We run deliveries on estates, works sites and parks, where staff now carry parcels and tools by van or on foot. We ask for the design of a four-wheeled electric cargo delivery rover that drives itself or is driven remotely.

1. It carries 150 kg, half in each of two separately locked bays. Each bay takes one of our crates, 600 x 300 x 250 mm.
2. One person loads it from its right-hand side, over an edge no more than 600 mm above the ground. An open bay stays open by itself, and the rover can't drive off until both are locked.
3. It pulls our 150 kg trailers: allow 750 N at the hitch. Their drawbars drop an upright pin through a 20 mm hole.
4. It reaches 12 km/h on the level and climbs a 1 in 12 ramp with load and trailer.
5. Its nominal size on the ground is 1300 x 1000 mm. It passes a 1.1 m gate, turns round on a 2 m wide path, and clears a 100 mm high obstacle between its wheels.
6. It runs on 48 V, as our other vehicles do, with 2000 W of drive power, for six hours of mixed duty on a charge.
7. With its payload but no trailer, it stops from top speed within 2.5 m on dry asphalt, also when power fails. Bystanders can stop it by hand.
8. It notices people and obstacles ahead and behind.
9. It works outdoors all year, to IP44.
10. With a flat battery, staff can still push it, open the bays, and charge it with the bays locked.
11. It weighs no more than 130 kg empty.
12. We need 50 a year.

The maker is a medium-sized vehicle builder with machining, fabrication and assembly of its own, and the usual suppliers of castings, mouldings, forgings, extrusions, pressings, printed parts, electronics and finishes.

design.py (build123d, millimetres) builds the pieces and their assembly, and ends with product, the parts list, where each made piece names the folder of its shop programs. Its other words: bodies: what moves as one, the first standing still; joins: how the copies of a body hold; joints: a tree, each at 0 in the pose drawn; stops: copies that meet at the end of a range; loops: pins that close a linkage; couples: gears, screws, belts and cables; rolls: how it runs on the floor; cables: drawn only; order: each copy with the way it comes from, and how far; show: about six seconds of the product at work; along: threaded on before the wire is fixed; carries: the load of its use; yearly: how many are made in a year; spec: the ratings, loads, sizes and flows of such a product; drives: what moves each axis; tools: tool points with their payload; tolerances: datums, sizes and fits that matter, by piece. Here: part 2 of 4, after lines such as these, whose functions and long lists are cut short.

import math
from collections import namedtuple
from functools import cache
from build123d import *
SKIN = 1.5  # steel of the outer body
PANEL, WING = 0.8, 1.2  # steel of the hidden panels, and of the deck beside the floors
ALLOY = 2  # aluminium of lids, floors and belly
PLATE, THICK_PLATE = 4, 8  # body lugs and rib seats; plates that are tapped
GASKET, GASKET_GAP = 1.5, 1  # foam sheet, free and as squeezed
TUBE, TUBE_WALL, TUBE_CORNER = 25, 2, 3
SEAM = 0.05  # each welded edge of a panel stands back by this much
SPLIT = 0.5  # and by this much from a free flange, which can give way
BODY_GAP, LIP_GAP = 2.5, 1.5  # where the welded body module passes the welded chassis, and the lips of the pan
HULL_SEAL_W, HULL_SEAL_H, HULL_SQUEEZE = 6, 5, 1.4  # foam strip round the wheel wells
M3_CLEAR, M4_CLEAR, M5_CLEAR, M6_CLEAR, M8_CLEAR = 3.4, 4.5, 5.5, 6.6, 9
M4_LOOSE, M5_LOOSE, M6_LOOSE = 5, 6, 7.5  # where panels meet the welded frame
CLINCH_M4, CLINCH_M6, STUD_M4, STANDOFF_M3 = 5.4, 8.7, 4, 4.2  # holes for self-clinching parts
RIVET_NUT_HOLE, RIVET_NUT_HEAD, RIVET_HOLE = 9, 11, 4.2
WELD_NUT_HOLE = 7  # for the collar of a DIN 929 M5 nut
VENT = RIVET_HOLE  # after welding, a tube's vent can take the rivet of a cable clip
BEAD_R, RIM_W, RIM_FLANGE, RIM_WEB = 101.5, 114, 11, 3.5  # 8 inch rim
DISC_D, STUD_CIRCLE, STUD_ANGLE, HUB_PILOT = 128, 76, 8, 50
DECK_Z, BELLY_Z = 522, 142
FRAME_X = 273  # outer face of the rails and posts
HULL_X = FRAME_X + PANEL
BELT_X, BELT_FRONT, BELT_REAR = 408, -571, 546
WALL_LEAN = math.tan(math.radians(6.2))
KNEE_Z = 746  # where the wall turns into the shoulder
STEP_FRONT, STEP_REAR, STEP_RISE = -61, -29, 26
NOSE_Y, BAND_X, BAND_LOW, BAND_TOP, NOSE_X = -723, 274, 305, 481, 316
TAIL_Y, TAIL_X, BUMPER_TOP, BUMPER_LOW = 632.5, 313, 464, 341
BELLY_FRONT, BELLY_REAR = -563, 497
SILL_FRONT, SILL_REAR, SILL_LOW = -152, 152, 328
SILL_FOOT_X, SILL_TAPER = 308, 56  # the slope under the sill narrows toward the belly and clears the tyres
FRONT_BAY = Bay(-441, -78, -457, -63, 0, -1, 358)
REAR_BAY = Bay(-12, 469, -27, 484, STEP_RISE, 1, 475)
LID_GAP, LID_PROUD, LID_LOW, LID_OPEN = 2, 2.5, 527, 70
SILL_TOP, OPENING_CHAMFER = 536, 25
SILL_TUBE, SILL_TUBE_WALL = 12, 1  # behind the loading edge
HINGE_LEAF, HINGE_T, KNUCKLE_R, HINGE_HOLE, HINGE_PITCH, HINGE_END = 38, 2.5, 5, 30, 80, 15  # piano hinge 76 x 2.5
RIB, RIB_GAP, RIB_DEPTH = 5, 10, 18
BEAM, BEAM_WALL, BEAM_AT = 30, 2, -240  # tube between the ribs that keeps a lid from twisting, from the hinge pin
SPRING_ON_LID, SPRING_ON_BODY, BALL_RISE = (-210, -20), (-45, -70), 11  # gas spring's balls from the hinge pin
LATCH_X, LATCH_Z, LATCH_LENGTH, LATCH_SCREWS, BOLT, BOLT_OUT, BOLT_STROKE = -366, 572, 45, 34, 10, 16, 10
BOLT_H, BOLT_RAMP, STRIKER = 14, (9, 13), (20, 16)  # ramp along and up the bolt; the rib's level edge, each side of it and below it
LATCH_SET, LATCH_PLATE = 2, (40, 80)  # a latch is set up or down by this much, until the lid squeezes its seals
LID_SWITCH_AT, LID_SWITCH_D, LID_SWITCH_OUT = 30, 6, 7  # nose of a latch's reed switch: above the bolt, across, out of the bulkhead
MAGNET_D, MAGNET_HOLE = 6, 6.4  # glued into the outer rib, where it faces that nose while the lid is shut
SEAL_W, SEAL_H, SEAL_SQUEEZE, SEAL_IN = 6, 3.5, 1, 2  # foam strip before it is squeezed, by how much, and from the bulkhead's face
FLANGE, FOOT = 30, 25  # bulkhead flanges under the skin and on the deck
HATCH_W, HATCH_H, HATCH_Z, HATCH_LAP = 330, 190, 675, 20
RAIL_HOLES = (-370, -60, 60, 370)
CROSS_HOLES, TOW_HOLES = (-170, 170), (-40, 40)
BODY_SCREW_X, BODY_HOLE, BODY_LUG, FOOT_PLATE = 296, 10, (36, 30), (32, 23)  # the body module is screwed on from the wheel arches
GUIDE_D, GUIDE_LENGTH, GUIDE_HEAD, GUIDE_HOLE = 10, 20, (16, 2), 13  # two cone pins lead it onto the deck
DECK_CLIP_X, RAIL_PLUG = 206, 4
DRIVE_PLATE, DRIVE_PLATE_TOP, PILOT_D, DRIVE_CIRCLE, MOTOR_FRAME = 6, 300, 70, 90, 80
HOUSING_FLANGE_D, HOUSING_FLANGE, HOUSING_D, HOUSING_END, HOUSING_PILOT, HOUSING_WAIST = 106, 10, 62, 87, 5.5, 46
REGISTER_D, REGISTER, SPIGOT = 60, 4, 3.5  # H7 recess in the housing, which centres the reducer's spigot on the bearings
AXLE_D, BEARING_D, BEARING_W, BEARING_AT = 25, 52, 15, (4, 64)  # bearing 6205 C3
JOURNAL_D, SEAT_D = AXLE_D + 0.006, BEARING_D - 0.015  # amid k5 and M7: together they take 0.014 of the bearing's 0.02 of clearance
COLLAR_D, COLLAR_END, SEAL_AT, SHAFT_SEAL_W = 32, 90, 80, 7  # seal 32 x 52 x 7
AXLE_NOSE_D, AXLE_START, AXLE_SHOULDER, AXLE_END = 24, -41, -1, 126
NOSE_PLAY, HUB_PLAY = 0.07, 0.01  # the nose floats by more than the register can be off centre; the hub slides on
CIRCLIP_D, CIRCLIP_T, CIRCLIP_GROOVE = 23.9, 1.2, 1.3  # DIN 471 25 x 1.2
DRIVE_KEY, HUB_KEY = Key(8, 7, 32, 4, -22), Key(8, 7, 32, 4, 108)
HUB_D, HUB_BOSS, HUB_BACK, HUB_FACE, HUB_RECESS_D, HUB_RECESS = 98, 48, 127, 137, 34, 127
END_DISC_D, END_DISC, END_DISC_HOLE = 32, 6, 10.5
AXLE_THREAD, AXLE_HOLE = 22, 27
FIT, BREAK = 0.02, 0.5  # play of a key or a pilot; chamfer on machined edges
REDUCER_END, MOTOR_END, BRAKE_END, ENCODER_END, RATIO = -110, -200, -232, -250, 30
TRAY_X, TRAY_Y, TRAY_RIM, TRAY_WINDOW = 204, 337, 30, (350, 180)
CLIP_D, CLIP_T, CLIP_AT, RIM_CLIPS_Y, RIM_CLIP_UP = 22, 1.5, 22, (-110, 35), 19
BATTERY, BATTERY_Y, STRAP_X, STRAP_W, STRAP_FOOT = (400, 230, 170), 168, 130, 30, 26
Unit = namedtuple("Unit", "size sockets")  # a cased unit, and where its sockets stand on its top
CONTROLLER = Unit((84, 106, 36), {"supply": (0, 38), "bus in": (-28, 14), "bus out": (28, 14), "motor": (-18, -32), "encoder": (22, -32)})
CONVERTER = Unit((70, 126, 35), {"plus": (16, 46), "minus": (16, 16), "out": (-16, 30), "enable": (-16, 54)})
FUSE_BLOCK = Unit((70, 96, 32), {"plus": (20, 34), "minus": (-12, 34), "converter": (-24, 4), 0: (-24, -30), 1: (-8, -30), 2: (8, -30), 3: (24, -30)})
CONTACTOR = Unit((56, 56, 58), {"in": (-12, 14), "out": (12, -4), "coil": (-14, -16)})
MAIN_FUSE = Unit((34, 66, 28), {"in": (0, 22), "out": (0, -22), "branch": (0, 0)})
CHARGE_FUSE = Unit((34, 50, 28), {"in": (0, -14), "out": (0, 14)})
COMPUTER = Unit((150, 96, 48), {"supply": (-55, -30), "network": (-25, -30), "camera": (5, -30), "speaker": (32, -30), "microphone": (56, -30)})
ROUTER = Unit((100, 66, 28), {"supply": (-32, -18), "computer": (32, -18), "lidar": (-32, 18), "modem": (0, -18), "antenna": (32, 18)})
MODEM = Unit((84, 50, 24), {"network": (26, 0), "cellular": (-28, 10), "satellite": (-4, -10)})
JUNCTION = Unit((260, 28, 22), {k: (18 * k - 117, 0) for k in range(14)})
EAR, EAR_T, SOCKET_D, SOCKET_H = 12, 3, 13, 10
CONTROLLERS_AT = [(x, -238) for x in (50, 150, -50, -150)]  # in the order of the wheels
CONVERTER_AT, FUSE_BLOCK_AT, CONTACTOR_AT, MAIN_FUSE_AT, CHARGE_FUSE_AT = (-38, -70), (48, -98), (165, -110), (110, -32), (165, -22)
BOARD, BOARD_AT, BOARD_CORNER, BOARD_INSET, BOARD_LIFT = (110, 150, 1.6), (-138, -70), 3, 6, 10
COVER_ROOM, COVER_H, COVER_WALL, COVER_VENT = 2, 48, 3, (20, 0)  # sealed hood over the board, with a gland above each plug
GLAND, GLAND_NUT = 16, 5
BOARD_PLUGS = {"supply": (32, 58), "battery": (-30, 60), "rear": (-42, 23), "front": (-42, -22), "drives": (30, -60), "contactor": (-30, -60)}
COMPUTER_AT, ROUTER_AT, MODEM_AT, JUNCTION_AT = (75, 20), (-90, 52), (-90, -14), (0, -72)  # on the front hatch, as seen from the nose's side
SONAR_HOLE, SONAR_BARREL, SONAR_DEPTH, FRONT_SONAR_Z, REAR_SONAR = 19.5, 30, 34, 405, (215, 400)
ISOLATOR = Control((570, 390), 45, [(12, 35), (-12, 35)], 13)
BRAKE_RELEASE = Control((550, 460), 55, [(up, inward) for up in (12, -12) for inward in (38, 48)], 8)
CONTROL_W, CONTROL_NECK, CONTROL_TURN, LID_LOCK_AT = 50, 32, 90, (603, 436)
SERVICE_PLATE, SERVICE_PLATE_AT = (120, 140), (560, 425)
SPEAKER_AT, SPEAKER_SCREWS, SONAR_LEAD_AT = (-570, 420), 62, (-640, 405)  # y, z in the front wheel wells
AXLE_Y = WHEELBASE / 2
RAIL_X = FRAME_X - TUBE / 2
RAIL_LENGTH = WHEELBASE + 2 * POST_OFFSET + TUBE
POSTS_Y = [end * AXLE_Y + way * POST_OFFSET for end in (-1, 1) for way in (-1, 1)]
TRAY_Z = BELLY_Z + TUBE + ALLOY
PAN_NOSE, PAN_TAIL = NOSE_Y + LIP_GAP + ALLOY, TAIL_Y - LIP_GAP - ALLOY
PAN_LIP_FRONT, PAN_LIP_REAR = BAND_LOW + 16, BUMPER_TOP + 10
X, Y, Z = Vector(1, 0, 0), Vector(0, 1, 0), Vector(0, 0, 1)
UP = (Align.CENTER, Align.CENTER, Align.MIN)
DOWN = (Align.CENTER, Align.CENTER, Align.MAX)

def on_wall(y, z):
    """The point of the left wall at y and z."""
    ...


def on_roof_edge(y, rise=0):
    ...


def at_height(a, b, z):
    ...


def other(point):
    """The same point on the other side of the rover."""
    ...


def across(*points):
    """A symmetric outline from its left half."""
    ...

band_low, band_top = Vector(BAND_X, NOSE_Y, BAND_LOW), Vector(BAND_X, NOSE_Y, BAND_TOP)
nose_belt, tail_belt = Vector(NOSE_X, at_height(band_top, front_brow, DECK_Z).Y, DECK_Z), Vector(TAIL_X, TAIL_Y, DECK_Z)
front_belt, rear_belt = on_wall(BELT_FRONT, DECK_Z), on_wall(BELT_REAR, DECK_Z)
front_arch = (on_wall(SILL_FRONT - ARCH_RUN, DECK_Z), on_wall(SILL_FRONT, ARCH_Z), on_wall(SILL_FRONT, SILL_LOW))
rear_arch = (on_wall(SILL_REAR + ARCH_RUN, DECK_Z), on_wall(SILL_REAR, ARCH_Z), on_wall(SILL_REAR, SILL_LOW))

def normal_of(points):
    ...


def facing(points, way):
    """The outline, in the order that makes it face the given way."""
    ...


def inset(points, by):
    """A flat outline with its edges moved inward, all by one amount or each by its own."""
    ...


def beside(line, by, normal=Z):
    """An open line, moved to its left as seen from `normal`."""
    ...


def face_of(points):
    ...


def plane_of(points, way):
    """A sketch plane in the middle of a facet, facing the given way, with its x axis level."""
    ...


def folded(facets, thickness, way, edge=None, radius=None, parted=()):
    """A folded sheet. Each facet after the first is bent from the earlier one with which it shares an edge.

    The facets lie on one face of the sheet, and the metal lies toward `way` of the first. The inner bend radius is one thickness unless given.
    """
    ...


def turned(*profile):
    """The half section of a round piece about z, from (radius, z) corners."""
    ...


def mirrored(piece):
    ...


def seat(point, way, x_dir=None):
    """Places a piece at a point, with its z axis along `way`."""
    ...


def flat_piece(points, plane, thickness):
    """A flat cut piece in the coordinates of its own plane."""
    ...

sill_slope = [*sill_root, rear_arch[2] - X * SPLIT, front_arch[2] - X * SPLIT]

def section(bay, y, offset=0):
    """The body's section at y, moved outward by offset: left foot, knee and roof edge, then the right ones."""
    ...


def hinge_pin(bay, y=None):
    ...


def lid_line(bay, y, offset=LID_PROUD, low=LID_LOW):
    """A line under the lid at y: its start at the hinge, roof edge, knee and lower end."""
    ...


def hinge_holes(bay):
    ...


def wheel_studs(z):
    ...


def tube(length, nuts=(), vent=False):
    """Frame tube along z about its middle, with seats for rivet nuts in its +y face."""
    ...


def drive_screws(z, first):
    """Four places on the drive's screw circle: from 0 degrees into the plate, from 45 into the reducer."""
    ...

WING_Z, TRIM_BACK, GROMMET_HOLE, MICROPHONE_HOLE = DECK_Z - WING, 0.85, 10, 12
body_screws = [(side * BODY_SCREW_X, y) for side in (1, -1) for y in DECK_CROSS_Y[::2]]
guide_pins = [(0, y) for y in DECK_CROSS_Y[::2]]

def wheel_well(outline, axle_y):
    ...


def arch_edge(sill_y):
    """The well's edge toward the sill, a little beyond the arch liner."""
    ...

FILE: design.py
def front_well():
    nose, lip = NOSE_Y + BODY_GAP, PAN_LIP_FRONT + SPLIT
    outline = [
        *arch_edge(SILL_FRONT), (nose_belt.Y + BODY_GAP, WING_Z + SEAM), (nose, BAND_TOP), (nose, lip), (PAN_NOSE, lip), (PAN_NOSE, BAND_LOW),
        (BELLY_FRONT, BELLY_Z),
    ]
    with BuildPart() as well:
        add(wheel_well(outline, -AXLE_Y))
        with Locations(SONAR_LEAD_AT):
            Hole(GROMMET_HOLE / 2)
    return well.part


def make_front_well_left():
    with BuildPart() as well:
        add(front_well())
        with Locations(SPEAKER_AT):
            Hole(MICROPHONE_HOLE / 2)
    return well.part


def make_front_well_right():
    with BuildPart() as well:
        add(front_well())
        with Locations(SPEAKER_AT):
            with GridLocations(SPEAKER_SCREWS, SPEAKER_SCREWS, 2, 2):
                Hole(M4_CLEAR / 2)
            with GridLocations(9, 9, 5, 5):
                Hole(2)  # grille
    return well.part


def rear_well():
    tail, lip = TAIL_Y - BODY_GAP, PAN_LIP_REAR + SPLIT
    return wheel_well(
        [*arch_edge(SILL_REAR), (tail, WING_Z + SEAM), (tail, lip), (PAN_TAIL, lip), (PAN_TAIL, BUMPER_LOW), (BELLY_REAR, BELLY_Z)], AXLE_Y,
    )


control_holes = [(ISOLATOR.at, CONTROL_NECK + 0.5), (BRAKE_RELEASE.at, CONTROL_NECK + 0.5), (LID_LOCK_AT, SONAR_HOLE)]


def make_rear_well_left():
    with BuildPart() as well:
        add(rear_well())
        for at, d in control_holes:
            with Locations(at):
                Hole(d / 2)
    return well.part


def make_rear_well_right():
    return rear_well()


def make_service_plate():
    """Doubles the left rear well under the isolator, the brake release and the lids' lock."""
    with BuildPart() as plate:
        with BuildSketch():
            with Locations(SERVICE_PLATE_AT):
                RectangleRounded(*SERVICE_PLATE, 8)
            for at, d in control_holes:
                with Locations(at):
                    Circle(d / 2, mode=Mode.SUBTRACT)
        extrude(amount=-SKIN)
    return plate.part


def well_seal(*corners):
    """Foam strip inside a well's edge, from the rail's end to the deck; pan and body squeeze it. corners: y and z on their inner faces."""
    way = math.copysign(1, corners[0][0])
    line = [Vector(y, z) for y, z in ((way * (RAIL_LENGTH / 2 + RAIL_PLUG), BELLY_Z), *corners)]
    outer, inner = (beside(line, way * by) for by in (-HULL_SQUEEZE, HULL_SEAL_H - HULL_SQUEEZE))
    return flat_piece([*outer, *reversed(inner)], Plane.XY, HULL_SEAL_W)


def make_front_well_seal():
    top = at_height(band_top, nose_belt, WING_Z - 1)
    return well_seal(
        (BELLY_FRONT, BELLY_Z), (PAN_NOSE, BAND_LOW), (PAN_NOSE, PAN_LIP_FRONT), (NOSE_Y, PAN_LIP_FRONT + 6), (NOSE_Y, BAND_TOP), (top.Y, top.Z),
    )


def make_rear_well_seal():
    return well_seal((BELLY_REAR, BELLY_Z), (PAN_TAIL, BUMPER_LOW), (PAN_TAIL, PAN_LIP_REAR), (TAIL_Y, PAN_LIP_REAR + 6), (TAIL_Y, WING_Z))


belt_plane = Plane(on_wall(0, DECK_Z), x_dir=Y, z_dir=(1, 0, WALL_LEAN))  # the left wall's inner face


def arch_seal(belt, arch):
    """Foam strip on wing and liner, into which the wall's edge sinks; it ends on the slope's seal."""
    way = math.copysign(1, belt.Y)
    line = [belt - Y * (2 * way), *arch[:2], at_height(*arch[1:], SILL_LOW + 3)]
    return flat_piece([*line, *reversed(beside(line, -way * SEAL_H, belt_plane.z_dir))], belt_plane, SEAL_W)


sill_slope_plane = plane_of(sill_slope, -X)


def make_slope_seal():
    """Foam strip up both liners and along the wall's foot, which the pan's slope squeezes."""
    edge = inset(sill_slope, [3, -0.4, -1.5, -0.4])
    line = [*edge[1:], edge[0]]
    return flat_piece([*line, *reversed(beside(line, SEAL_W, normal_of(sill_slope)))], sill_slope_plane, SEAL_H)


def foam_strip(length, width, height):
    with BuildPart() as strip:
        Box(length, width, height, align=UP)
    return strip.part


def arch_liner():
    """Closes the front left arch toward the sill; its origin lies on the sill's end."""
    top, bend, low = [p - Vector(TRIM_BACK - 2 * SEAM, SILL_FRONT, 0) for p in front_arch]
    top = at_height(bend, top, WING_Z)
    inner = lambda p: Vector(HULL_X, p.Y, p.Z)
    foot = Vector(SILL_FOOT_X, SILL_TAPER, BELLY_Z)
    with BuildPart() as liner:
        add(folded([[inner(bend), bend, low, inner(low)], [inner(bend), bend, top, inner(top)], [inner(low), low, foot, inner(foot)]], PANEL, -Y))
    return liner.part


def make_arch_liner_left():
    return arch_liner()


def make_arch_liner_right():
    return mirrored(arch_liner())


def make_deck_wing_left():
    """Roofs both arches and the sill of one side; its edge is turned down between the arches."""
    belt = facing([nose_belt, front_belt, rear_belt, tail_belt, Vector(FRAME_X, TAIL_Y, DECK_Z), Vector(FRAME_X, nose_belt.Y, DECK_Z)], Z)
    belt = inset(belt, [TRIM_BACK - SEAM] * 3 + [BODY_GAP, -0.55 - SEAM, BODY_GAP])  # the inner edge lies in the rail's round corner
    x, tops = belt[1].X, (front_arch[0].Y, rear_arch[0].Y)
    fold = [Vector(BELT_X - BODY_GAP, y + 30 * way, DECK_Z) for y, way in zip(tops, (1, -1))]
    reliefs = [[Vector(x, y, DECK_Z), Vector(x - 6, y, DECK_Z), Vector(x - 6, end.Y, DECK_Z)] for y, end in zip(tops, fold)]  # the arch seals pass here
    with BuildPart() as wing:
        add(folded([[*belt[:2], *reliefs[0], *fold, *reversed(reliefs[1]), *belt[2:]], [*fold, fold[1] - Z * 14, fold[0] - Z * 14]], WING, -Z))
        with Locations(*[(x, y, DECK_Z) for x, y in body_screws if x > 0]):
            Hole(BODY_HOLE / 2, 2 * WING)
    return wing.part


def make_deck_wing_right():
    return mirrored(make_deck_wing_left())


def make_body_lug():
    """Backs the deck wing under a body screw; its origin lies on the screw."""
    with BuildPart() as lug:
        with BuildSketch() as outline:
            with Locations((HULL_X - BODY_SCREW_X, 0)):
                Rectangle(*BODY_LUG, align=(Align.MIN, Align.CENTER))
            fillet(outline.vertices().group_by(Axis.X)[-1], 8)
            Circle(BODY_HOLE / 2, mode=Mode.SUBTRACT)
        extrude(amount=PLATE)
    return lug.part


def make_foot_plate():
    """Stands in the corner of a bulkhead's foot and takes a body screw."""
    with BuildPart() as plate:
        with BuildSketch():
            RectangleRounded(*FOOT_PLATE, 3)
        extrude(amount=THICK_PLATE)
        Hole(3)  # M6
    return plate.part


def guide_profile():
    """(radius, z) corners of a guide pin, from its point."""
    shank, (head_d, head_h) = GUIDE_D / 2, GUIDE_HEAD
    return [(2, -GUIDE_LENGTH), (shank, -GUIDE_LENGTH / 2), (shank, 0), (head_d / 2, 0), (head_d / 2, head_h)]


def make_guide_pin():
    with BuildPart() as pin:
        revolve(turned((0, -GUIDE_LENGTH), *guide_profile(), (0, GUIDE_HEAD[1])), Axis.Z)
    return pin.part


TOW_PLATE, TOW_EYE_W, TOW_EYE_TIP, TOW_REACH, TOW_EYE_D = 6, 110, 22, 83, 20  # hitch for the trailer


def make_tow_eye():
    """A level tongue under the tail, with an upright hole for the drawbar's pin; its origin lies between its screws."""
    half = [(TOW_EYE_W / 2, -17), (TOW_EYE_W / 2, 20), (TOW_EYE_TIP, TOW_REACH - 20), (TOW_EYE_TIP, TOW_REACH + TOW_EYE_TIP)]
    with BuildPart() as eye:
        with BuildSketch() as outline:
            Polygon(*half, *[(-x, y) for x, y in reversed(half)], align=None)
            fillet(outline.vertices().group_by(Axis.Y)[-1], TOW_EYE_TIP - 2)
            fillet([v for v in outline.vertices() if v.Y < TOW_REACH], 10)
            with Locations(*[(x, 0) for x in TOW_HOLES]):
                Circle(M6_CLEAR / 2, mode=Mode.SUBTRACT)
            with Locations((0, TOW_REACH)):
                Circle(TOW_EYE_D / 2, mode=Mode.SUBTRACT)
        extrude(amount=TOW_PLATE)
    return eye.part


FLOOR_LIP, FLOOR_RIB_WALL, FLOOR_GAP, FINGER_HOLE, RIB_SEAT = 20, 1.5, 2, 25, (38, 40)
FLOOR_X = FRAME_X - TUBE - 4
floor_ends = {
    FRONT_BAY: (FRONT_BAY.front + FOOT + FLOOR_GAP, REAR_BAY.front - FLOOR_GAP),
    REAR_BAY: (REAR_BAY.front + FOOT + FLOOR_GAP, REAR_BAY.rear - FOOT - FLOOR_GAP),
}
floor_screws = [(side * RAIL_X, y) for y in RAIL_HOLES for side in (1, -1)]
floor_ribs = {bay: sum(ends) / 2 for bay, ends in floor_ends.items()}
finger_holes = {bay: (25 - FLOOR_X, y + 50) for bay, y in floor_ribs.items()}  # near the opening, and beside the tray


def floor(bay):
    """Lies on the deck rails, with both ends turned down between them."""
    halves, lips = [], []
    for y, way in zip(floor_ends[bay], (1, -1)):
        fold = Vector(FLOOR_X - 3, y + way * ALLOY, DECK_Z)
        halves.append([
            fold, Vector(fold.X, y + 7 * way, DECK_Z), Vector(FLOOR_X, y + 7 * way, DECK_Z), Vector(FLOOR_X, y, DECK_Z),
            Vector(FRAME_X - 1.5, y, DECK_Z),
        ])
        lips.append(across(fold, fold - Z * FLOOR_LIP))
    with BuildPart() as panel:
        add(folded([across(*halves[0], *reversed(halves[1])), *lips], ALLOY, Z))
        with Locations(*[(x, y, DECK_Z) for x, y in floor_screws if y * bay.outward > 0]):
            Hole(M6_LOOSE / 2, 2 * ALLOY)
        with Locations((*finger_holes[bay], DECK_Z)):
            Hole(FINGER_HOLE / 2, 2 * ALLOY)
    return panel.part


def make_front_floor():
    return floor(FRONT_BAY)


def make_rear_floor():
    return floor(REAR_BAY)


def light_tube(size, wall, length, corner=0):
    """Square tube along z about its middle."""
    with BuildPart() as piece:
        with BuildSketch() as outline:
            Rectangle(size, size)
            if corner:
                fillet(outline.vertices(), corner)
            offset(amount=-wall, mode=Mode.SUBTRACT)
        extrude(amount=length / 2, both=True)
    return piece.part


def make_floor_rib():
    """As deep as the rails, so that its ends stand on the seats under them."""
    return light_tube(TUBE, FLOOR_RIB_WALL, 2 * FLOOR_X)


def make_rib_seat():
    with BuildPart() as plate:
        with BuildSketch():
            RectangleRounded(*RIB_SEAT, 4)
        extrude(amount=PLATE)
    return plate.part


tray_units = [
    *[(CONTROLLER, at) for at in CONTROLLERS_AT], (CONVERTER, CONVERTER_AT), (FUSE_BLOCK, FUSE_BLOCK_AT), (CONTACTOR, CONTACTOR_AT),
    (MAIN_FUSE, MAIN_FUSE_AT), (CHARGE_FUSE, CHARGE_FUSE_AT),
]
COVER = [size + 2 * (COVER_ROOM + COVER_WALL) for size in BOARD[:2]]
cover_ears = [(i * (COVER[0] / 2 - 20), j * (COVER[1] + EAR) / 2) for i in (-1, 1) for j in (-1, 1)]
cover_holes = [*BOARD_PLUGS.values(), COVER_VENT]
unit_screws = [(x, y + way * (unit.size[1] + EAR) / 2) for unit, (x, y) in tray_units for way in (-1, 1)]
unit_screws += [(BOARD_AT[0] + x, BOARD_AT[1] + y) for x, y in cover_ears]
strap_screws = [(side * STRAP_X, BATTERY_Y + way * (BATTERY[1] / 2 + 16)) for side in (1, -1) for way in (-1, 1)]
tray_screws = [(x, y) for x in CROSS_HOLES for y in POSTS_Y[1:3]]
board_holes = [(i * (BOARD[0] / 2 - BOARD_INSET), j * (BOARD[1] / 2 - BOARD_INSET)) for i in (-1, 1) for j in (-1, 0, 1)]
board_screws = [(BOARD_AT[0] + x, BOARD_AT[1] + y) for x, y in board_holes]
rim_clips = [Vector(side * (TRAY_X + ALLOY), y, TRAY_Z - ALLOY + RIM_CLIP_UP) for side in (1, -1) for y in RIM_CLIPS_Y]


def make_equipment_tray():
    z = TRAY_Z - ALLOY
    edge = [Vector(TRAY_X + ALLOY, y, z) for y in (-TRAY_Y, TRAY_Y)]
    rim = [*edge, *[p + Z * TRAY_RIM for p in reversed(edge)]]
    with BuildPart() as tray:
        add(folded([across(*edge), rim, [other(p) for p in rim]], ALLOY, Z))
        for d, places in ((M6_LOOSE, tray_screws), (CLINCH_M6, strap_screws), (CLINCH_M4, unit_screws), (STANDOFF_M3, board_screws)):
            with Locations(*[(x, y, z) for x, y in places]):
                Hole(d / 2, 2 * ALLOY)
        with Locations(*[seat(p, X) for p in rim_clips]):
            Hole(RIVET_HOLE / 2, 2 * ALLOY)
        with BuildSketch(Plane.XY.offset(z)):
            with Locations((0, BATTERY_Y)):
                RectangleRounded(*TRAY_WINDOW, 20)  # the battery stands on its border
        extrude(amount=ALLOY, mode=Mode.SUBTRACT)
    return tray.part


def cover_rim(z):
    with BuildSketch(Plane.XY.offset(z), mode=Mode.PRIVATE) as rim:
        RectangleRounded(*COVER, 8)
        offset(amount=-COVER_WALL, mode=Mode.SUBTRACT)
    return rim.sketch


def make_board_cover():
    """A printed hood. The feet under its ears stand on the tray and set the squeeze of the gasket under its rim."""
    with BuildPart() as cover:
        with BuildSketch(Plane.XY.offset(COVER_H)):
            RectangleRounded(*COVER, 8)
        extrude(amount=-COVER_WALL)
        extrude(cover_rim(GASKET_GAP), amount=COVER_H - GASKET_GAP)
        fillet(cover.faces().sort_by(Axis.Z)[-1].edges(), 2)
        with Locations((0, 0, COVER_H)):
            with Locations(*cover_holes):
                Hole(GLAND / 2 + 0.25, COVER_WALL)
        with Locations(*cover_ears):
            with Locations((0, 0, GASKET_GAP)):
                Box(20, EAR + 2, EAR_T - GASKET_GAP, align=UP)
            Cylinder(EAR / 2 - 0.5, GASKET_GAP, align=UP)
            Hole(M4_LOOSE / 2, EAR_T)
    return cover.part


def make_cover_gasket():
    with BuildPart() as gasket:
        extrude(cover_rim(0), amount=GASKET)
    return gasket.part


PAD_SHEET, PAD = 5, 3.5  # foam between strap and battery, free and as squeezed


def make_battery_strap():
    """A hat over the battery; its origin lies on the tray under the battery's middle."""
    half, top = BATTERY[1] / 2 + 1, BATTERY[2] + PAD
    line = [(-half - STRAP_FOOT, 0), (-half, 0), (-half, top), (half, top), (half, 0), (half + STRAP_FOOT, 0)]
    facets = [across(Vector(STRAP_W / 2, *a), Vector(STRAP_W / 2, *b)) for a, b in zip(line, line[1:])]
    with BuildPart() as strap:
        add(folded([facets[k] for k in (2, 1, 3, 0, 4)], ALLOY, Z, edge=0.01))
        with Locations(*[(0, y - BATTERY_Y) for _, y in strap_screws[:2]]):
            Hole(M6_LOOSE / 2, 2 * ALLOY)
    return strap.part


def make_battery_pad():
    return foam_strip(STRAP_W, BATTERY[1] - 10, PAD_SHEET)


# ---------------------------------------------------------------- Bulkheads and lid fittings
hatch_screws = [(i * (HATCH_W + HATCH_LAP) / 2, j * (HATCH_H / 2 - 15)) for i in (-1, 1) for j in (-1, 1)]
wall_plane = Plane(other(on_wall(0, SILL_TOP)), x_dir=-Y, z_dir=(-1, 0, WALL_LEAN))  # the right wall's inner face, from the loading edge


def outer_face(bay):
    return bay.front if bay.outward < 0 else bay.rear


def hatch_plane(bay):
    """On the bay's side of its outer bulkhead, with z toward the nose or the tail."""
    return Plane((0, outer_face(bay), HATCH_Z), x_dir=X * -bay.outward, z_dir=Y * bay.outward)


def latch_plane(bay):
    """On the far side of the outer bulkhead, with z toward the bay and y up."""
    return Plane((LATCH_X, outer_face(bay) + PANEL * bay.outward, LATCH_Z), x_dir=X * bay.outward, z_dir=Y * -bay.outward)


def bulkhead(bay, y, way, flange, foot=True):
    """A web across the body. Its flanges point away from the bay and lie under the skin and the lid's seal; its foot points into the bay."""
    rim = section(bay, y)
    rim[0], rim[-1] = at_height(rim[0], rim[1], DECK_Z + BODY_GAP), at_height(rim[-1], rim[-2], DECK_Z + BODY_GAP)
    notch = rim[0] - X * 8  # the arch seal passes under the corner
    root = Vector(notch.X, y, DECK_Z + PANEL)
    edge = 0.4  # neighbouring flanges just meet on their inner faces
    flanges = [[a, b, b + Y * (way * (flange + edge)), a + Y * (way * (flange + edge))] for a, b in zip(rim, rim[1:])]
    web, feet = ([root, notch, *rim, other(notch), other(root)], [across(root, root - Vector(4, way * FOOT, 0))]) if foot else (rim, [])
    with BuildPart() as wall:
        add(folded([web, *flanges, *feet], PANEL, Y * way, edge))
    return wall.part


def latch_slots():
    with BuildSketch(mode=Mode.PRIVATE) as slots:
        RectangleRounded(BOLT + 2, BOLT_H + 2 + 2 * LATCH_SET, 1)
        with GridLocations(0, LATCH_SCREWS, 1, 2):
            SlotCenterToCenter(2 * LATCH_SET, M4_CLEAR, rotation=90)
        with Locations((0, LID_SWITCH_AT)):
            SlotCenterToCenter(2 * LATCH_SET, LID_SWITCH_D + 1, rotation=90)
    return slots.sketch


def outer_bulkhead(bay):
    with BuildPart() as wall:
        add(bulkhead(bay, outer_face(bay), bay.outward, FLANGE))
        with Locations(*[(x, y, DECK_Z) for x, y in body_screws if y * bay.outward > 0]):
            Hole(M6_LOOSE / 2, 2 * PANEL)
        with Locations(*[(x, y, DECK_Z) for x, y in guide_pins if y * bay.outward > 0]):
            Hole(GUIDE_D / 2 + 0.1, 2 * PANEL)
        with BuildSketch(hatch_plane(bay)):
            RectangleRounded(HATCH_W, HATCH_H, 6)
            with Locations(*hatch_screws):
                Circle(WELD_NUT_HOLE / 2)
        extrude(amount=PANEL, mode=Mode.SUBTRACT)
        with BuildSketch(latch_plane(bay)):
            add(latch_slots())
        extrude(amount=PANEL, mode=Mode.SUBTRACT)
    return wall.part


def make_latch_plate():
    """Doubles a bulkhead under the latch's screws."""
    with BuildPart() as plate:
        with BuildSketch():
            RectangleRounded(*LATCH_PLATE, 5)
            add(latch_slots(), mode=Mode.SUBTRACT)
        extrude(amount=SKIN)
    return plate.part


def make_front_bulkhead():
    return outer_bulkhead(FRONT_BAY)


def make_rear_bulkhead():
    return outer_bulkhead(REAR_BAY)


def make_bay_divider():
    return bulkhead(REAR_BAY, REAR_BAY.front, -1, REAR_BAY.front - STEP_REAR)


def hoop_window(more=0, foot=-5):
    """The hoop is wider under the left shoulder, where the hinge rail ends on it."""
    return face_of(inset(section(FRONT_BAY, FRONT_BAY.rear), [width + more for width in (30, 42, 30, 30, 30)] + [foot]))


def make_divider_hoop():
    """Carries the front lid's rear edge, a step lower than the divider."""
    with BuildPart() as hoop:
        add(bulkhead(FRONT_BAY, FRONT_BAY.rear, 1, STEP_FRONT - FRONT_BAY.rear, foot=False))
        extrude(hoop_window(), amount=PANEL, dir=Y, mode=Mode.SUBTRACT)
    return hoop.part


def make_hoop_trim():
    """U-section that guards hands from the hoop's thin edge."""
    lip = 1.2
    with BuildPart() as trim:
        extrude((hoop_window(-6, 3) - hoop_window(2)).moved(Pos(0, -lip)), amount=PANEL + 2 * lip, dir=Y)
        extrude(hoop_window(-7, 2) - hoop_window(), amount=PANEL, dir=Y, mode=Mode.SUBTRACT)
    return trim.part


def sill_length(bay):
    return bay.rear - bay.front - 6  # both ends stay open


def make_front_sill_tube():
    return light_tube(SILL_TUBE, SILL_TUBE_WALL, sill_length(FRONT_BAY), 2 * SILL_TUBE_WALL)


def make_rear_sill_tube():
    return light_tube(SILL_TUBE, SILL_TUBE_WALL, sill_length(REAR_BAY), 2 * SILL_TUBE_WALL)


def hatch_plate(unit_holes):
    with BuildPart() as plate:
        with BuildSketch():
            RectangleRounded(HATCH_W + 2 * HATCH_LAP, HATCH_H + 2 * HATCH_LAP, 8)
            for d, places in ((M5_LOOSE, hatch_screws), (M4_CLEAR, unit_holes)):
                with Locations(*places):
                    Circle(d / 2, mode=Mode.SUBTRACT)
        extrude(amount=-ALLOY)
    return plate.part


def base_holes(unit, at=(0, 0)):
    return [(at[0] + way * (unit.size[0] / 2 - EAR), at[1]) for way in (-1, 1)]


front_hatch_screws = [
    p
    for unit, at in ((COMPUTER, COMPUTER_AT), (ROUTER, ROUTER_AT), (MODEM, MODEM_AT), (JUNCTION, JUNCTION_AT))
    for p in base_holes(unit, at)
]
rear_hatch_screws = base_holes(JUNCTION, JUNCTION_AT)


def make_computer_hatch():
    return hatch_plate(front_hatch_screws)


def make_service_hatch():
    return hatch_plate(rear_hatch_screws)


RAIL_DROP = 21.7  # from the hinge pin to the top of the hinge rail, which then touches the shoulder


def rivet_places(bay):
    return [(TUBE / 2, RAIL_DROP + TUBE / 2 - HINGE_HOLE, z) for z in hinge_holes(bay)]


def hinge_rail(bay):
    """Its origin lies amid the tube, z along the rover, y up."""
    with BuildPart() as rail:
        add(tube(bay.rear - bay.front))
        with Locations(*[seat(at, X) for at in rivet_places(bay)]):
            Hole(RIVET_HOLE / 2, 2 * TUBE_WALL)
    return rail.part


def make_front_hinge_rail():
    return hinge_rail(FRONT_BAY)


def make_rear_hinge_rail():
    return hinge_rail(REAR_BAY)


def rib_plane(bay, outer):
    """The plane of a lid rib, with x and y as the rover's x and z; the rib lies toward -y of it."""
    at_front = (bay.outward < 0) == outer
    return Plane((0, bay.front + RIB_GAP + RIB if at_front else bay.rear - RIB_GAP, 0), x_dir=X, z_dir=-Y)


def lid_rib(bay, outer):
    """Follows the lid's inner face, deeper at the beam. The outer rib carries the gas spring's ball, the latch's window and the magnet."""
    pin, end = hinge_pin(bay), SILL_TOP + 10
    top, under = ([(p.X, p.Z) for p in lid_line(bay, 0, LID_PROUD - depth, end)] for depth in (0, RIB_DEPTH))
    top[0], under[0] = (pin.X - 48, top[0][1]), (pin.X - 56, under[0][1])
    ball = (pin.X + SPRING_ON_LID[0], pin.Z + SPRING_ON_LID[1])
    near, far, deep = (ball[0] if outer else pin.X + BEAM_AT) + BEAM / 2, pin.X + BEAM_AT - BEAM / 2, ball[1] - 13
    under[1:1] = [(near + 60, under[0][1]), (near, deep), (far, deep), (far - 60, under[0][1])]
    if outer:
        knee, low = Vector(*under[-2]), Vector(*under[-1])
        root = knee + (low - knee) * ((LATCH_Z + 50 - knee.Y) / (low.Y - knee.Y))
        reach, edge, magnet = STRIKER[0], LATCH_Z - STRIKER[1], LATCH_Z + LID_SWITCH_AT
        under = [*under[:-1], (root.X, root.Y), (LATCH_X + reach, magnet), (LATCH_X + reach, edge), (LATCH_X - reach, edge), (low.X, end)]
    with BuildPart() as rib:
        with BuildSketch() as outline:
            Polygon(*top, *reversed(under), align=None)
            fillet(outline.vertices(), 3)
            if outer:
                with Locations(ball):
                    Circle(CLINCH_M6 / 2, mode=Mode.SUBTRACT)
                with Locations((LATCH_X, LATCH_Z + 0.9)):
                    RectangleRounded(BOLT + 7, BOLT_H + 2, 1, mode=Mode.SUBTRACT)
                with Locations((LATCH_X, magnet)):
                    Circle(MAGNET_HOLE / 2, mode=Mode.SUBTRACT)
        extrude(amount=RIB)
    return rib.part


def make_front_lid_outer_rib():
    return lid_rib(FRONT_BAY, True)


def make_front_lid_inner_rib():
    return lid_rib(FRONT_BAY, False)


def make_rear_lid_outer_rib():
    return lid_rib(REAR_BAY, True)


def make_rear_lid_inner_rib():
    return lid_rib(REAR_BAY, False)


def beam_length(bay):
    return bay.rear - bay.front - 2 * (RIB_GAP + RIB)


def lid_beam(bay):
    with BuildPart() as beam:
        add(light_tube(BEAM, BEAM_WALL, beam_length(bay)))
        with Locations(seat((0, BEAM / 2, 0), Y)):
            Hole(VENT / 2, 2 * BEAM_WALL)
    return beam.part


def make_front_lid_beam():
    return lid_beam(FRONT_BAY)


def make_rear_lid_beam():
    return lid_beam(REAR_BAY)


def make_spring_lug():
    """Hangs from the hinge rail; x and y are taken from the hinge pin."""
    (x, y), face, under = SPRING_ON_BODY, KNUCKLE_R, -RAIL_DROP - TUBE
    with BuildPart() as lug:
        with BuildSketch() as outline:
            Polygon((face + TUBE - 4, under), (face - 8, under), (x - 13, y + 10), (x - 13, y - 13), (face + TUBE - 4, y - 8), align=None)
            fillet([v for v in outline.vertices() if v.Y < under], 5)
            with Locations((x, y)):
                Circle(3, mode=Mode.SUBTRACT)  # M6
        extrude(amount=THICK_PLATE)
    return lug.part


def sill_edge(bay):
    """The right wall's edge under a lid: top and foot of the chamfer at the outer end, then the inner end."""
    outer, inner = (bay.lid_front, bay.lid_rear)[:: -bay.outward]
    cut = OPENING_CHAMFER - LID_GAP
    return [other(on_wall(y, z)) for y, z in ((outer, SILL_TOP + cut), (outer - bay.outward * cut, SILL_TOP), (inner, SILL_TOP))]


def lid_seal(bay, outer):
    """Foam strip along a bulkhead's flange, from the hinge down to the wall's edge."""
    way = bay.outward if outer else -bay.outward
    y = (bay.front if way < 0 else bay.rear) + way * SEAL_IN
    under, top = lid_line(bay, y, 0, SILL_TOP), lid_line(bay, y, SEAL_H, SILL_TOP)
    with BuildPart() as seal:
        extrude(face_of([*under, *reversed(top)]), amount=SEAL_W, dir=Y * way)
        if outer:
            split(bisect_by=Plane(sill_edge(bay)[1], z_dir=Z - Y * way))
    return seal.part


def sill_seal(bay):
    """Foam strip on the outside of the loading edge, which joins a lid's two other seals."""
    top = [p + wall_plane.z_dir * SKIN for p in sill_edge(bay)]
    down = wall_plane.y_dir * -SEAL_W
    low = [top[0] + down * math.sqrt(2), top[1] + down + Y * (bay.outward * SEAL_W * math.tan(math.pi / 8)), top[2] + down]
    with BuildPart() as seal:
        extrude(face_of([*top, *reversed(low)]), amount=GASKET, dir=wall_plane.z_dir)
    return seal.part

def hinge_sealant(bay):
    """The bead in which the fixed leaf is bedded under the shoulder, with a plug at each end of the hinge; about the pin."""
    edge, knee = (p - hinge_pin(bay, 0) for p in (on_roof_edge(0, bay.rise), on_wall(0, KNEE_Z + bay.rise)))
    half, low = (bay.rear - bay.front) / 2, -KNUCKLE_R - 4
    with BuildPart() as bead:
        extrude(
            face_of([edge, at_height(edge, knee, low), Vector(KNUCKLE_R, 0, low), Vector(KNUCKLE_R, 0, -KNUCKLE_R)]), amount=half, dir=Y, both=True,
        )
        with Locations(*[(0, way * (half + bay.hinge / 2) / 2, 0) for way in (-1, 1)]):
            Cylinder(KNUCKLE_R, half - bay.hinge / 2, rotation=(90, 0, 0))
            Box(KNUCKLE_R + 1, half - bay.hinge / 2, -low, align=(Align.MIN, Align.CENTER, Align.MAX))
    return bead.part


def hinge_leaf(bay, moving):
    """A leaf of the piano hinge, drawn shut about its pin along y: the fixed leaf hangs down, the moving one lies level.

    The rubber strip that seals its knuckles is left out
    """
    count = bay.hinge // 40 * 2 + 1
    knuckle = bay.hinge / count
    with BuildPart() as leaf:
        with Locations((-HINGE_LEAF / 2, 0, KNUCKLE_R - HINGE_T / 2) if moving else (KNUCKLE_R - HINGE_T / 2, 0, -HINGE_LEAF / 2)):
            Box(*((HINGE_LEAF, bay.hinge, HINGE_T) if moving else (HINGE_T, bay.hinge, HINGE_LEAF)))
        Cylinder(KNUCKLE_R, bay.hinge, rotation=(90, 0, 0))
        with Locations(*[(0, knuckle * (k + 0.5) - bay.hinge / 2, 0) for k in range(not moving, count, 2)]):
            Box(2 * KNUCKLE_R + 0.4, knuckle + 0.2, 2 * KNUCKLE_R + 0.4, mode=Mode.SUBTRACT)
        Cylinder(2.54 if moving else 2.5, bay.hinge, rotation=(90, 0, 0), mode=Mode.SUBTRACT if moving else Mode.ADD)
        with Locations(*[seat((-HINGE_HOLE, y, KNUCKLE_R), Z) if moving else seat((KNUCKLE_R, y, -HINGE_HOLE), X) for y in hinge_holes(bay)]):
            Hole((M4_LOOSE if moving else RIVET_HOLE) / 2, 2 * HINGE_T)
    return leaf.part


def spring_span(angle):
    """From the gas spring's ball on the body to its ball on the lid, with the lid open by this angle."""
    return Vector(SPRING_ON_LID[0], 0, SPRING_ON_LID[1]).rotate(Axis.Y, angle) - Vector(SPRING_ON_BODY[0], 0, SPRING_ON_BODY[1])


SPRING_SHUT, SPRING_OPEN, SPRING_BODY = spring_span(0).length, spring_span(LID_OPEN).length, (16, 146)


def spring_seats(bay):
    """Where the two ball studs seat, on the body and on the lid."""
    pin = hinge_pin(bay, outer_face(bay) - bay.outward * (RIB_GAP + RIB))
    return [pin + Vector(x, 0, z) for x, z in (SPRING_ON_BODY, SPRING_ON_LID)]


def spring_socket(way):
    with BuildPart() as socket:
        with Locations((0, 0, BALL_RISE - 3)):
            Cylinder(8, 10, align=UP)
        with Locations(seat((0, 0, BALL_RISE), X * way)):
            Cylinder(4, SPRING_BODY[0], align=UP)
        with Locations((0, 0, BALL_RISE)):
            Sphere(5.1, mode=Mode.SUBTRACT)
    return socket.part


def make_gas_spring_stud():
    """A 10 mm ball on a short neck."""
    with BuildPart() as stud:
        with BuildSketch():
            RegularPolygon(6.5, 6, major_radius=False)
        extrude(amount=5.5)
        Cylinder(3, BALL_RISE, align=UP)
        Cylinder(3, 10, align=DOWN)
        with Locations((0, 0, BALL_RISE)):
            Sphere(5)
    return stud.part


def make_gas_spring_tube():
    start, end = SPRING_BODY
    with BuildPart() as cylinder:
        add(spring_socket(-1))
        with Locations(seat((-start, 0, BALL_RISE), -X)):
            Cylinder(7.5, end - start, align=UP)
            with Locations((0, 0, 3)):
                Cylinder(6.1, end - start - 9, align=UP, mode=Mode.SUBTRACT)
                Cylinder(3.05, end, align=UP, mode=Mode.SUBTRACT)
    return cylinder.part


def make_gas_spring_rod():
    reach = SPRING_OPEN - SPRING_BODY[1] + 6  # the piston meets the rod's guide when the lid is open
    with BuildPart() as rod:
        add(spring_socket(1))
        with Locations(seat((reach, 0, BALL_RISE), X)):
            Cylinder(3, reach - SPRING_BODY[0], align=DOWN)
            Cylinder(6, 4, align=UP)
    return rod.part


LATCH_FERRULE = (0, LATCH_SCREWS / 2 + 5 + SOCKET_H, -30)


def make_latch_case():
    with BuildPart() as case:
        with BuildSketch():
            RectangleRounded(28, LATCH_SCREWS + 10, 3)
        extrude(amount=-LATCH_LENGTH)
        with BuildSketch():
            with Locations((0, LID_SWITCH_AT - LID_SWITCH_D)):
                RectangleRounded(2 * LID_SWITCH_D, 4 * LID_SWITCH_D, 3)
        extrude(amount=-15)
        with Locations((0, LID_SWITCH_AT)):
            Cylinder(LID_SWITCH_D / 2, PANEL + LID_SWITCH_OUT, align=UP)  # nylon nose, which holds the reed switch clear of the steel
        Box(BOLT + 0.2, BOLT_H + 0.2, 20, align=DOWN, mode=Mode.SUBTRACT)
        with Locations((0, 0, -20)):
            Box(BOLT + 6.2, BOLT_H + 6.2, 10 + BOLT_STROKE, align=DOWN, mode=Mode.SUBTRACT)
        with Locations(seat(LATCH_FERRULE, Y)):
            Cylinder(4, SOCKET_H, align=DOWN)  # the key's cable draws the bolt without power
        with GridLocations(0, LATCH_SCREWS, 1, 2):
            Hole(2, 9)
        with Locations((0, 0, -LATCH_LENGTH)):
            Cylinder(4, 6, align=DOWN)
    return case.part


def make_latch_bolt():
    with BuildPart() as bolt:
        with Locations((0, 0, -20)):
            Box(BOLT, BOLT_H, 20 + PANEL + BOLT_OUT, align=UP)
            Box(BOLT + 6, BOLT_H + 6, 10, align=DOWN)
        top = bolt.faces().filter_by(Axis.Y).sort_by(Axis.Y)[-2]
        chamfer(top.edges().sort_by(Axis.Z)[-1], *BOLT_RAMP, reference=top)  # the falling lid pushes the bolt back
    return bolt.part


def make_lid_magnet():
    with BuildPart() as magnet:
        Cylinder(MAGNET_D / 2, RIB, align=UP)
    return magnet.part


# ---------------------------------------------------------------- Wheel drive, with z outward from the drive plate
def housing_profile():
    """Outside, then bore, as (radius, z) corners from the inner end."""
    pilot, flange, barrel, bore, waist = (PILOT_D - FIT) / 2, HOUSING_FLANGE_D / 2, HOUSING_D / 2, SEAT_D / 2, HOUSING_WAIST / 2
    outside = [
        (pilot - BREAK, -HOUSING_PILOT), (pilot, BREAK - HOUSING_PILOT), (pilot, 0), (flange - BREAK, 0), (flange, BREAK),
        (flange, HOUSING_FLANGE - BREAK), (flange - BREAK, HOUSING_FLANGE), (barrel + 3, HOUSING_FLANGE), (barrel, HOUSING_FLANGE + 3),
        (barrel, HOUSING_END - 1), (barrel - 1, HOUSING_END),
    ]
    seats, register, floor_z = (BEARING_AT[0] + BEARING_W, BEARING_AT[1]), REGISTER_D / 2, REGISTER - HOUSING_PILOT
    inside = [
        (register + BREAK, -HOUSING_PILOT), (register, BREAK - HOUSING_PILOT), (register, floor_z), (bore + BREAK, floor_z), (bore, floor_z + 1),
        (bore, seats[0]), (waist, seats[0]), (waist, seats[1]), (bore, seats[1]), (bore, HOUSING_END - 1), (bore + BREAK, HOUSING_END),
    ]
    return outside, inside


def make_bearing_housing():
    outside, inside = housing_profile()
    with BuildPart() as housing:
        revolve(turned(*outside, *reversed(inside)), Axis.Z)
        with Locations(*drive_screws(0, 0), *drive_screws(0, 45)):
            Hole(M6_CLEAR / 2, HOUSING_FLANGE + 1)
    return housing.part


COLLAR_START, CIRCLIP_AT = BEARING_AT[1] + BEARING_W, BEARING_AT[0] - CIRCLIP_GROOVE


def axle_profile():
    """(radius, z) corners from the reducer's end: keyed nose, two bearing seats with a relief between, seal collar, hub seat."""
    nose, journal, relief, collar, hub = (AXLE_NOSE_D - NOSE_PLAY) / 2, JOURNAL_D / 2, AXLE_D / 2 - 0.2, COLLAR_D / 2, (AXLE_D - HUB_PLAY) / 2
    inner, outer = BEARING_AT[0] + BEARING_W + 1, BEARING_AT[1] - 1
    return [
        (nose - 1, AXLE_START), (nose, AXLE_START + 1), (nose, AXLE_SHOULDER), (journal, AXLE_SHOULDER + 2),
        (journal, inner), (relief, inner + 1), (relief, outer - 1), (journal, outer), (journal, COLLAR_START), (collar - BREAK, COLLAR_START),
        (collar, COLLAR_START + 1), (collar, COLLAR_END - BREAK), (collar - BREAK, COLLAR_END), (hub, COLLAR_END), (hub, AXLE_END - 1),
        (hub - 1, AXLE_END),
    ]


def key_plane(key, shaft_d):
    """The floor of a keyway in the top of a shaft."""
    return Plane((0, shaft_d / 2 - key.depth, key.at), x_dir=Z, z_dir=Y)


def make_axle():
    with BuildPart() as axle:
        revolve(turned((0, AXLE_START), *axle_profile(), (0, AXLE_END)), Axis.Z)
        revolve(
            turned((CIRCLIP_D / 2, CIRCLIP_AT), (AXLE_D, CIRCLIP_AT), (AXLE_D, BEARING_AT[0]), (CIRCLIP_D / 2, BEARING_AT[0])), Axis.Z,
            mode=Mode.SUBTRACT,
        )
        for key, d in ((DRIVE_KEY, AXLE_NOSE_D), (HUB_KEY, AXLE_D)):
            with BuildSketch(key_plane(key, d)):
                SlotOverall(key.length, key.width)
            extrude(amount=key.height, mode=Mode.SUBTRACT)
        with Locations((0, 0, AXLE_END)):
            Hole(5, AXLE_THREAD)  # M10
            Hole(4.25, AXLE_HOLE)
    return axle.part


def hub_profile():
    boss, flange, pilot, bore, recess, top = HUB_BOSS / 2, HUB_D / 2, HUB_PILOT / 2, AXLE_D / 2, HUB_RECESS_D / 2, HUB_FACE + RIM_WEB - BREAK
    outside = [
        (boss - 1, COLLAR_END), (boss, COLLAR_END + 1), (boss, HUB_BACK - 4), (boss + 4, HUB_BACK), (flange - BREAK, HUB_BACK),
        (flange, HUB_BACK + BREAK), (flange, HUB_FACE - BREAK), (flange - BREAK, HUB_FACE), (pilot, HUB_FACE), (pilot, top - BREAK),
        (pilot - BREAK, top),
    ]
    inside = [(bore + 1, COLLAR_END), (bore, COLLAR_END + 1), (bore, HUB_RECESS), (recess, HUB_RECESS), (recess, top - BREAK), (recess + BREAK, top)]
    return outside, inside


def keyway_top(key, shaft_d):
    return shaft_d / 2 - key.depth + key.height + 0.3


def make_wheel_hub():
    outside, inside = hub_profile()
    with BuildPart() as hub:
        revolve(turned(*outside, *reversed(inside)), Axis.Z)
        with BuildSketch(Plane.XY.offset(COLLAR_END)):
            Rectangle(HUB_KEY.width + FIT, keyway_top(HUB_KEY, AXLE_D), align=(Align.CENTER, Align.MIN))
        extrude(amount=HUB_RECESS - COLLAR_END, mode=Mode.SUBTRACT)
        with Locations(*wheel_studs(HUB_FACE)):
            Hole(4, HUB_FACE - HUB_BACK + 1)  # M8
    return hub.part


def ring(bore, outside, start, end):
    with BuildPart() as piece:
        revolve(turned((bore / 2, start), (outside / 2, start), (outside / 2, end), (bore / 2, end)), Axis.Z)
    return piece.part


def make_end_disc():
    """Draws the hub against the axle's collar."""
    return ring(END_DISC_HOLE, END_DISC_D, 0, END_DISC)


def make_bearing_inner_ring():
    with BuildPart() as race:
        add(ring(AXLE_D, 33.6, 0, BEARING_W))
        chamfer(race.edges().filter_by(GeomType.CIRCLE).group_by(SortBy.RADIUS)[0], 0.8)
    return race.part


def make_bearing_outer_ring():
    """With its balls and both seals."""
    with BuildPart() as race:
        add(ring(44, BEARING_D, 0, BEARING_W))
        add(ring(33.7, 44, 0.5, BEARING_W - 0.5))
        chamfer(race.edges().filter_by(GeomType.CIRCLE).group_by(SortBy.RADIUS)[-1], 0.8)
    return race.part


def make_shaft_seal():
    r, top = COLLAR_D / 2, SHAFT_SEAL_W
    with BuildPart() as seal:
        revolve(turned(
            (r + 1.5, top), (BEARING_D / 2, top), (BEARING_D / 2, 0), (r + 7.2, 0), (r + 7.2, 5), (r + 2.2, 5), (r + 2.4, 0.5), (r + 1.5, 0.5),
            (r, 2), (r, 2.4), (r + 1.4, 5),
        ), Axis.Z)
    return seal.part


def make_circlip():
    r = CIRCLIP_D / 2
    with BuildPart() as clip:
        with BuildSketch():
            with Locations((0, 0.6)):
                Circle(r + 2.4)
            with Locations((0, -r - 0.8)):
                RectangleRounded(12.2, 6, 1.5)
            Circle(r, mode=Mode.SUBTRACT)
            Rectangle(4.2, 2 * r, align=(Align.CENTER, Align.MAX), mode=Mode.SUBTRACT)
            with Locations((-4.1, -r - 1.6), (4.1, -r - 1.6)):
                Circle(1, mode=Mode.SUBTRACT)
        extrude(amount=CIRCLIP_T)
    return clip.part


def parallel_key(key):
    with BuildPart() as piece:
        with BuildSketch():
            SlotOverall(key.length, key.width)
        extrude(amount=key.height)
    return piece.part


CARRIER, OUTPUT_D = (-68, -50), 40  # the last planet stage, between these planes
MOTOR_PLUG, BRAKE_FERRULE, ENCODER_PLUG, PLUG_TOP = -180, -220, -241, 52


def make_reducer_case():
    face, bore = -DRIVE_PLATE, OUTPUT_D / 2 + 0.05
    with BuildPart() as case:
        for z, thickness in ((face, -16), (REDUCER_END, 22)):
            with BuildSketch(Plane.XY.offset(z)):
                RectangleRounded(MOTOR_FRAME, MOTOR_FRAME, 8)
            extrude(amount=thickness)
        add(ring(36, MOTOR_FRAME - 2, REDUCER_END, face))
        add(ring(36, REGISTER_D - FIT, face, face + SPIGOT))
        chamfer(case.faces().sort_by(Axis.Z)[-1].outer_wire().edges(), BREAK)
        revolve(turned(
            (0, face + SPIGOT), (bore, face + SPIGOT), (bore, CARRIER[1] + 6.5), (33, CARRIER[1] + 6.5), (33, REDUCER_END + 8),
            (18, REDUCER_END + 8), (18, REDUCER_END), (0, REDUCER_END),
        ), Axis.Z, mode=Mode.SUBTRACT)
        add(ring(2 * bore, OUTPUT_D + 5, CARRIER[1] + 6.1, face))  # output bearings
        add(ring(50, 67, CARRIER[0] - 9, CARRIER[0] - 6.1))  # wall between the two stages
        with Locations(*drive_screws(face, 45)):
            Hole(3, 13)  # M6
    return case.part


def make_reducer_output():
    """Hollow keyed output with its planet carrier; the teeth are not drawn."""
    low, high = CARRIER
    with BuildPart() as output:
        revolve(turned(
            (0, high), (31, high), (31, high + 6), (OUTPUT_D / 2, high + 6), (OUTPUT_D / 2, -3.5), (AXLE_NOSE_D / 2 + 0.8, -3.5),
            (AXLE_NOSE_D / 2, -4.3), (AXLE_NOSE_D / 2, AXLE_START - 2), (0, AXLE_START - 2),
        ), Axis.Z)
        add(ring(16.2, 62, low - 6, low))
        with Locations((0, 0, low)):
            with PolarLocations(20.3, 3):
                Cylinder(12, high - low, align=UP)
        with BuildSketch(Plane.XY.offset(AXLE_START - 2)):
            Rectangle(DRIVE_KEY.width + FIT, keyway_top(DRIVE_KEY, AXLE_NOSE_D), align=(Align.CENTER, Align.MIN))
        extrude(amount=-AXLE_START, mode=Mode.SUBTRACT)
    return output.part


ROTOR_D, ROTOR = 40, (-182, -132)


def make_motor_stator():
    with BuildPart() as stator:
        with BuildSketch(Plane.XY.offset(REDUCER_END)):
            RectangleRounded(MOTOR_FRAME, MOTOR_FRAME, 8)
        extrude(amount=-10)
        with BuildSketch(Plane.XY.offset(REDUCER_END)):
            RectangleRounded(MOTOR_FRAME - 2, MOTOR_FRAME - 2, 26)
        extrude(amount=MOTOR_END - REDUCER_END)
        with Locations(seat((0, MOTOR_FRAME / 2 - 2, MOTOR_PLUG), Y)):
            Cylinder(10, PLUG_TOP - MOTOR_FRAME / 2 + 2, align=UP)  # socket for phases and brake
        revolve(turned(
            (0, MOTOR_END), (7.03, MOTOR_END), (7.03, ROTOR[0] - 6.1), (ROTOR_D / 2 + 0.5, ROTOR[0] - 6.1), (ROTOR_D / 2 + 0.5, ROTOR[1] + 6.1),
            (7.03, ROTOR[1] + 6.1), (7.03, REDUCER_END), (0, REDUCER_END),
        ), Axis.Z, mode=Mode.SUBTRACT)
    return stator.part


BRAKE_DISC = (-212, -207)


def make_motor_rotor():
    """Magnet rotor on its shaft, with the sun gears at one end and the brake disc and code disc at the other."""
    steps = [
        (3, ENCODER_END + 5), (15, ENCODER_END + 8), (3, ENCODER_END + 9), (7, BRAKE_END + 2), (28, BRAKE_DISC[0]), (7, BRAKE_DISC[1]),
        (10, ROTOR[0] - 6), (ROTOR_D / 2, ROTOR[0]), (10, ROTOR[1]), (7, ROTOR[1] + 6), (8, CARRIER[0] - 30),
    ]
    ends = [z for _, z in steps[1:]] + [CARRIER[1] - 0.5]
    with BuildPart() as rotor:
        revolve(turned((0, steps[0][1]), *[corner for (r, z), end in zip(steps, ends) for corner in ((r, z), (r, end))], (0, ends[-1])), Axis.Z)
    return rotor.part


def make_motor_brake():
    with BuildPart() as brake:
        add(ring(16, 76, BRAKE_END, MOTOR_END))
        add(ring(10, 58, BRAKE_DISC[0] - 0.2, BRAKE_DISC[1] + 0.2), mode=Mode.SUBTRACT)
        with Locations(seat((0, 30, BRAKE_FERRULE), Y, X)):
            Box(30, 12, 13, align=UP)  # hand-release lever under its boot, and the ferrule of its cable
            Cylinder(4, PLUG_TOP - 30, align=UP)
    return brake.part


def make_motor_encoder():
    with BuildPart() as encoder:
        with Locations((0, 0, BRAKE_END)):
            Cylinder(30, BRAKE_END - ENCODER_END, align=DOWN)
        fillet(encoder.edges().sort_by(Axis.Z)[0], 2)
        with Locations(seat((0, 25, ENCODER_PLUG), Y)):
            Cylinder(6, PLUG_TOP - 25, align=UP)  # socket for encoder and Hall sensors
        with Locations((0, 0, BRAKE_END)):
            Cylinder(17, BRAKE_END - ENCODER_END - 3, align=DOWN, mode=Mode.SUBTRACT)
    return encoder.part


# ---------------------------------------------------------------- Electrical units
def cased_unit(unit, ears, fins=0):
    """A bought unit with keyed sockets on its top, held by two ears or by two tapped holes in its base."""
    width, length, height = unit.size
    with BuildPart() as case:
        with BuildSketch():
            RectangleRounded(width, length, 4)
        extrude(amount=height)
        for side in (-1, 1) if fins else ():
            with Locations(*[(side * width / 2, 0, 7 + 6 * k) for k in range(fins)]):
                Box(10, length, 3, mode=Mode.SUBTRACT)
        with Locations((0, 0, height)):
            with Locations(*unit.sockets.values()):
                Cylinder(SOCKET_D / 2, SOCKET_H, align=UP)
                Box(3, SOCKET_D / 2 + 1.2, SOCKET_H, align=(Align.CENTER, Align.MIN, Align.MIN))
        if ears:
            Box(width - 10, length + 2 * EAR, EAR_T, align=UP)
            with GridLocations(0, length + EAR, 1, 2):
                Hole(M4_LOOSE / 2, 4)
        else:
            with Locations(*base_holes(unit)):
                Hole(2, 9)
    return case.part


BATTERY_PACK = Unit(BATTERY, {"plus": (85, -90), "minus": (165, 90), "data": (-80, -90), "charge": (175, -90)})


def make_battery():
    with BuildPart() as pack:
        Box(*BATTERY, align=UP)
        fillet(pack.edges().filter_by(Axis.Z), 8)
        with Locations((0, 0, BATTERY[2])):
            with Locations(*BATTERY_PACK.sockets.values()):
                Cylinder(9, SOCKET_H, align=UP)
            with Locations((40, 60)):
                Box(36, 50, 6, align=UP)  # breaker
                Box(28, 8, 16, align=UP)
    return pack.part


def make_main_board():
    with BuildPart() as board:
        with BuildSketch():
            RectangleRounded(*BOARD[:2], BOARD_CORNER)
            with Locations(*board_holes):
                Circle(1.6, mode=Mode.SUBTRACT)
        extrude(amount=BOARD[2])
    return board.part


def panel_unit(head_d, head_h, depth, barrel=12):
    """A round unit for a panel hole, with an M19 x 1 barrel and its lead at the back."""
    with BuildPart() as unit:
        revolve(turned(
            (0, head_h), (head_d / 2 - 0.6, head_h), (head_d / 2, head_h - 0.6), (head_d / 2, 0), (9.5, 0), (9.5, -barrel), (8, -barrel), (8, -depth),
            (0, -depth),
        ), Axis.Z)
    return unit.part


def make_ultrasonic_sensor():
    return panel_unit(22, 1, SONAR_DEPTH, SONAR_BARREL)


def make_charging_socket():
    with BuildPart() as socket:
        add(panel_unit(26, 3, 24))
        with Locations((0, 0, 3)):
            Cylinder(10, 1, align=UP)  # its flap, shut
    return socket.part


KEY_DEPTH = 30


def key_unit():
    with BuildPart() as unit:
        add(panel_unit(24, 4, KEY_DEPTH))
        with Locations((0, 0, 4)):
            Box(2, 9, 2, mode=Mode.SUBTRACT)  # keyhole, with its shutter
    return unit.part


NECK_H, ROTOR_ROOT, VANE = 14, -10, 30  # of a quarter-turn control; its vane ends the turn


def control_case(control):
    """A box behind the wall with an M32 neck through it. Its outlets face the front."""
    with BuildPart() as case:
        with BuildSketch():
            RectangleRounded(CONTROL_W, CONTROL_W, 5)
        extrude(amount=-control.depth)
        Cylinder(CONTROL_NECK / 2, NECK_H, align=UP)
        with Locations(*[seat((-CONTROL_W / 2, up, -inward), -X) for up, inward in control.outlets]):
            Cylinder(control.outlet_d / 2, SOCKET_H, align=UP)
        with Locations((0, 0, ROTOR_ROOT)):
            Cylinder(10.05, NECK_H - ROTOR_ROOT, align=UP, mode=Mode.SUBTRACT)
        revolve(turned((9, ROTOR_ROOT), (17.1, ROTOR_ROOT), (17.1, -4), (9, -4)), Axis.Z, VANE + CONTROL_TURN, mode=Mode.SUBTRACT)
    return case.part


def make_control_knob():
    with BuildPart() as knob:
        revolve(turned((0, ROTOR_ROOT + 0.1), (10, ROTOR_ROOT + 0.1), (10, NECK_H + 0.1), (14, NECK_H + 0.1), (14, NECK_H + 3), (0, NECK_H + 3)), Axis.Z)
        revolve(turned((9, ROTOR_ROOT + 0.1), (17, ROTOR_ROOT + 0.1), (17, -4.1), (9, -4.1)), Axis.Z, VANE)
        with BuildSketch(Plane.XY.offset(NECK_H + 3)):
            SlotOverall(27, 8, rotation=90)
        extrude(amount=15)
    return knob.part


def make_stop_button_body():
    with BuildPart() as body:
        revolve(
            turned((0, -22), (10, -22), (10, -13), (11, -13), (11, 0), (14.75, 0), (14.75, 11), (7.1, 11), (7.1, 2), (9.1, 2), (9.1, -6), (0, -6)),
            Axis.Z,
        )
    return body.part
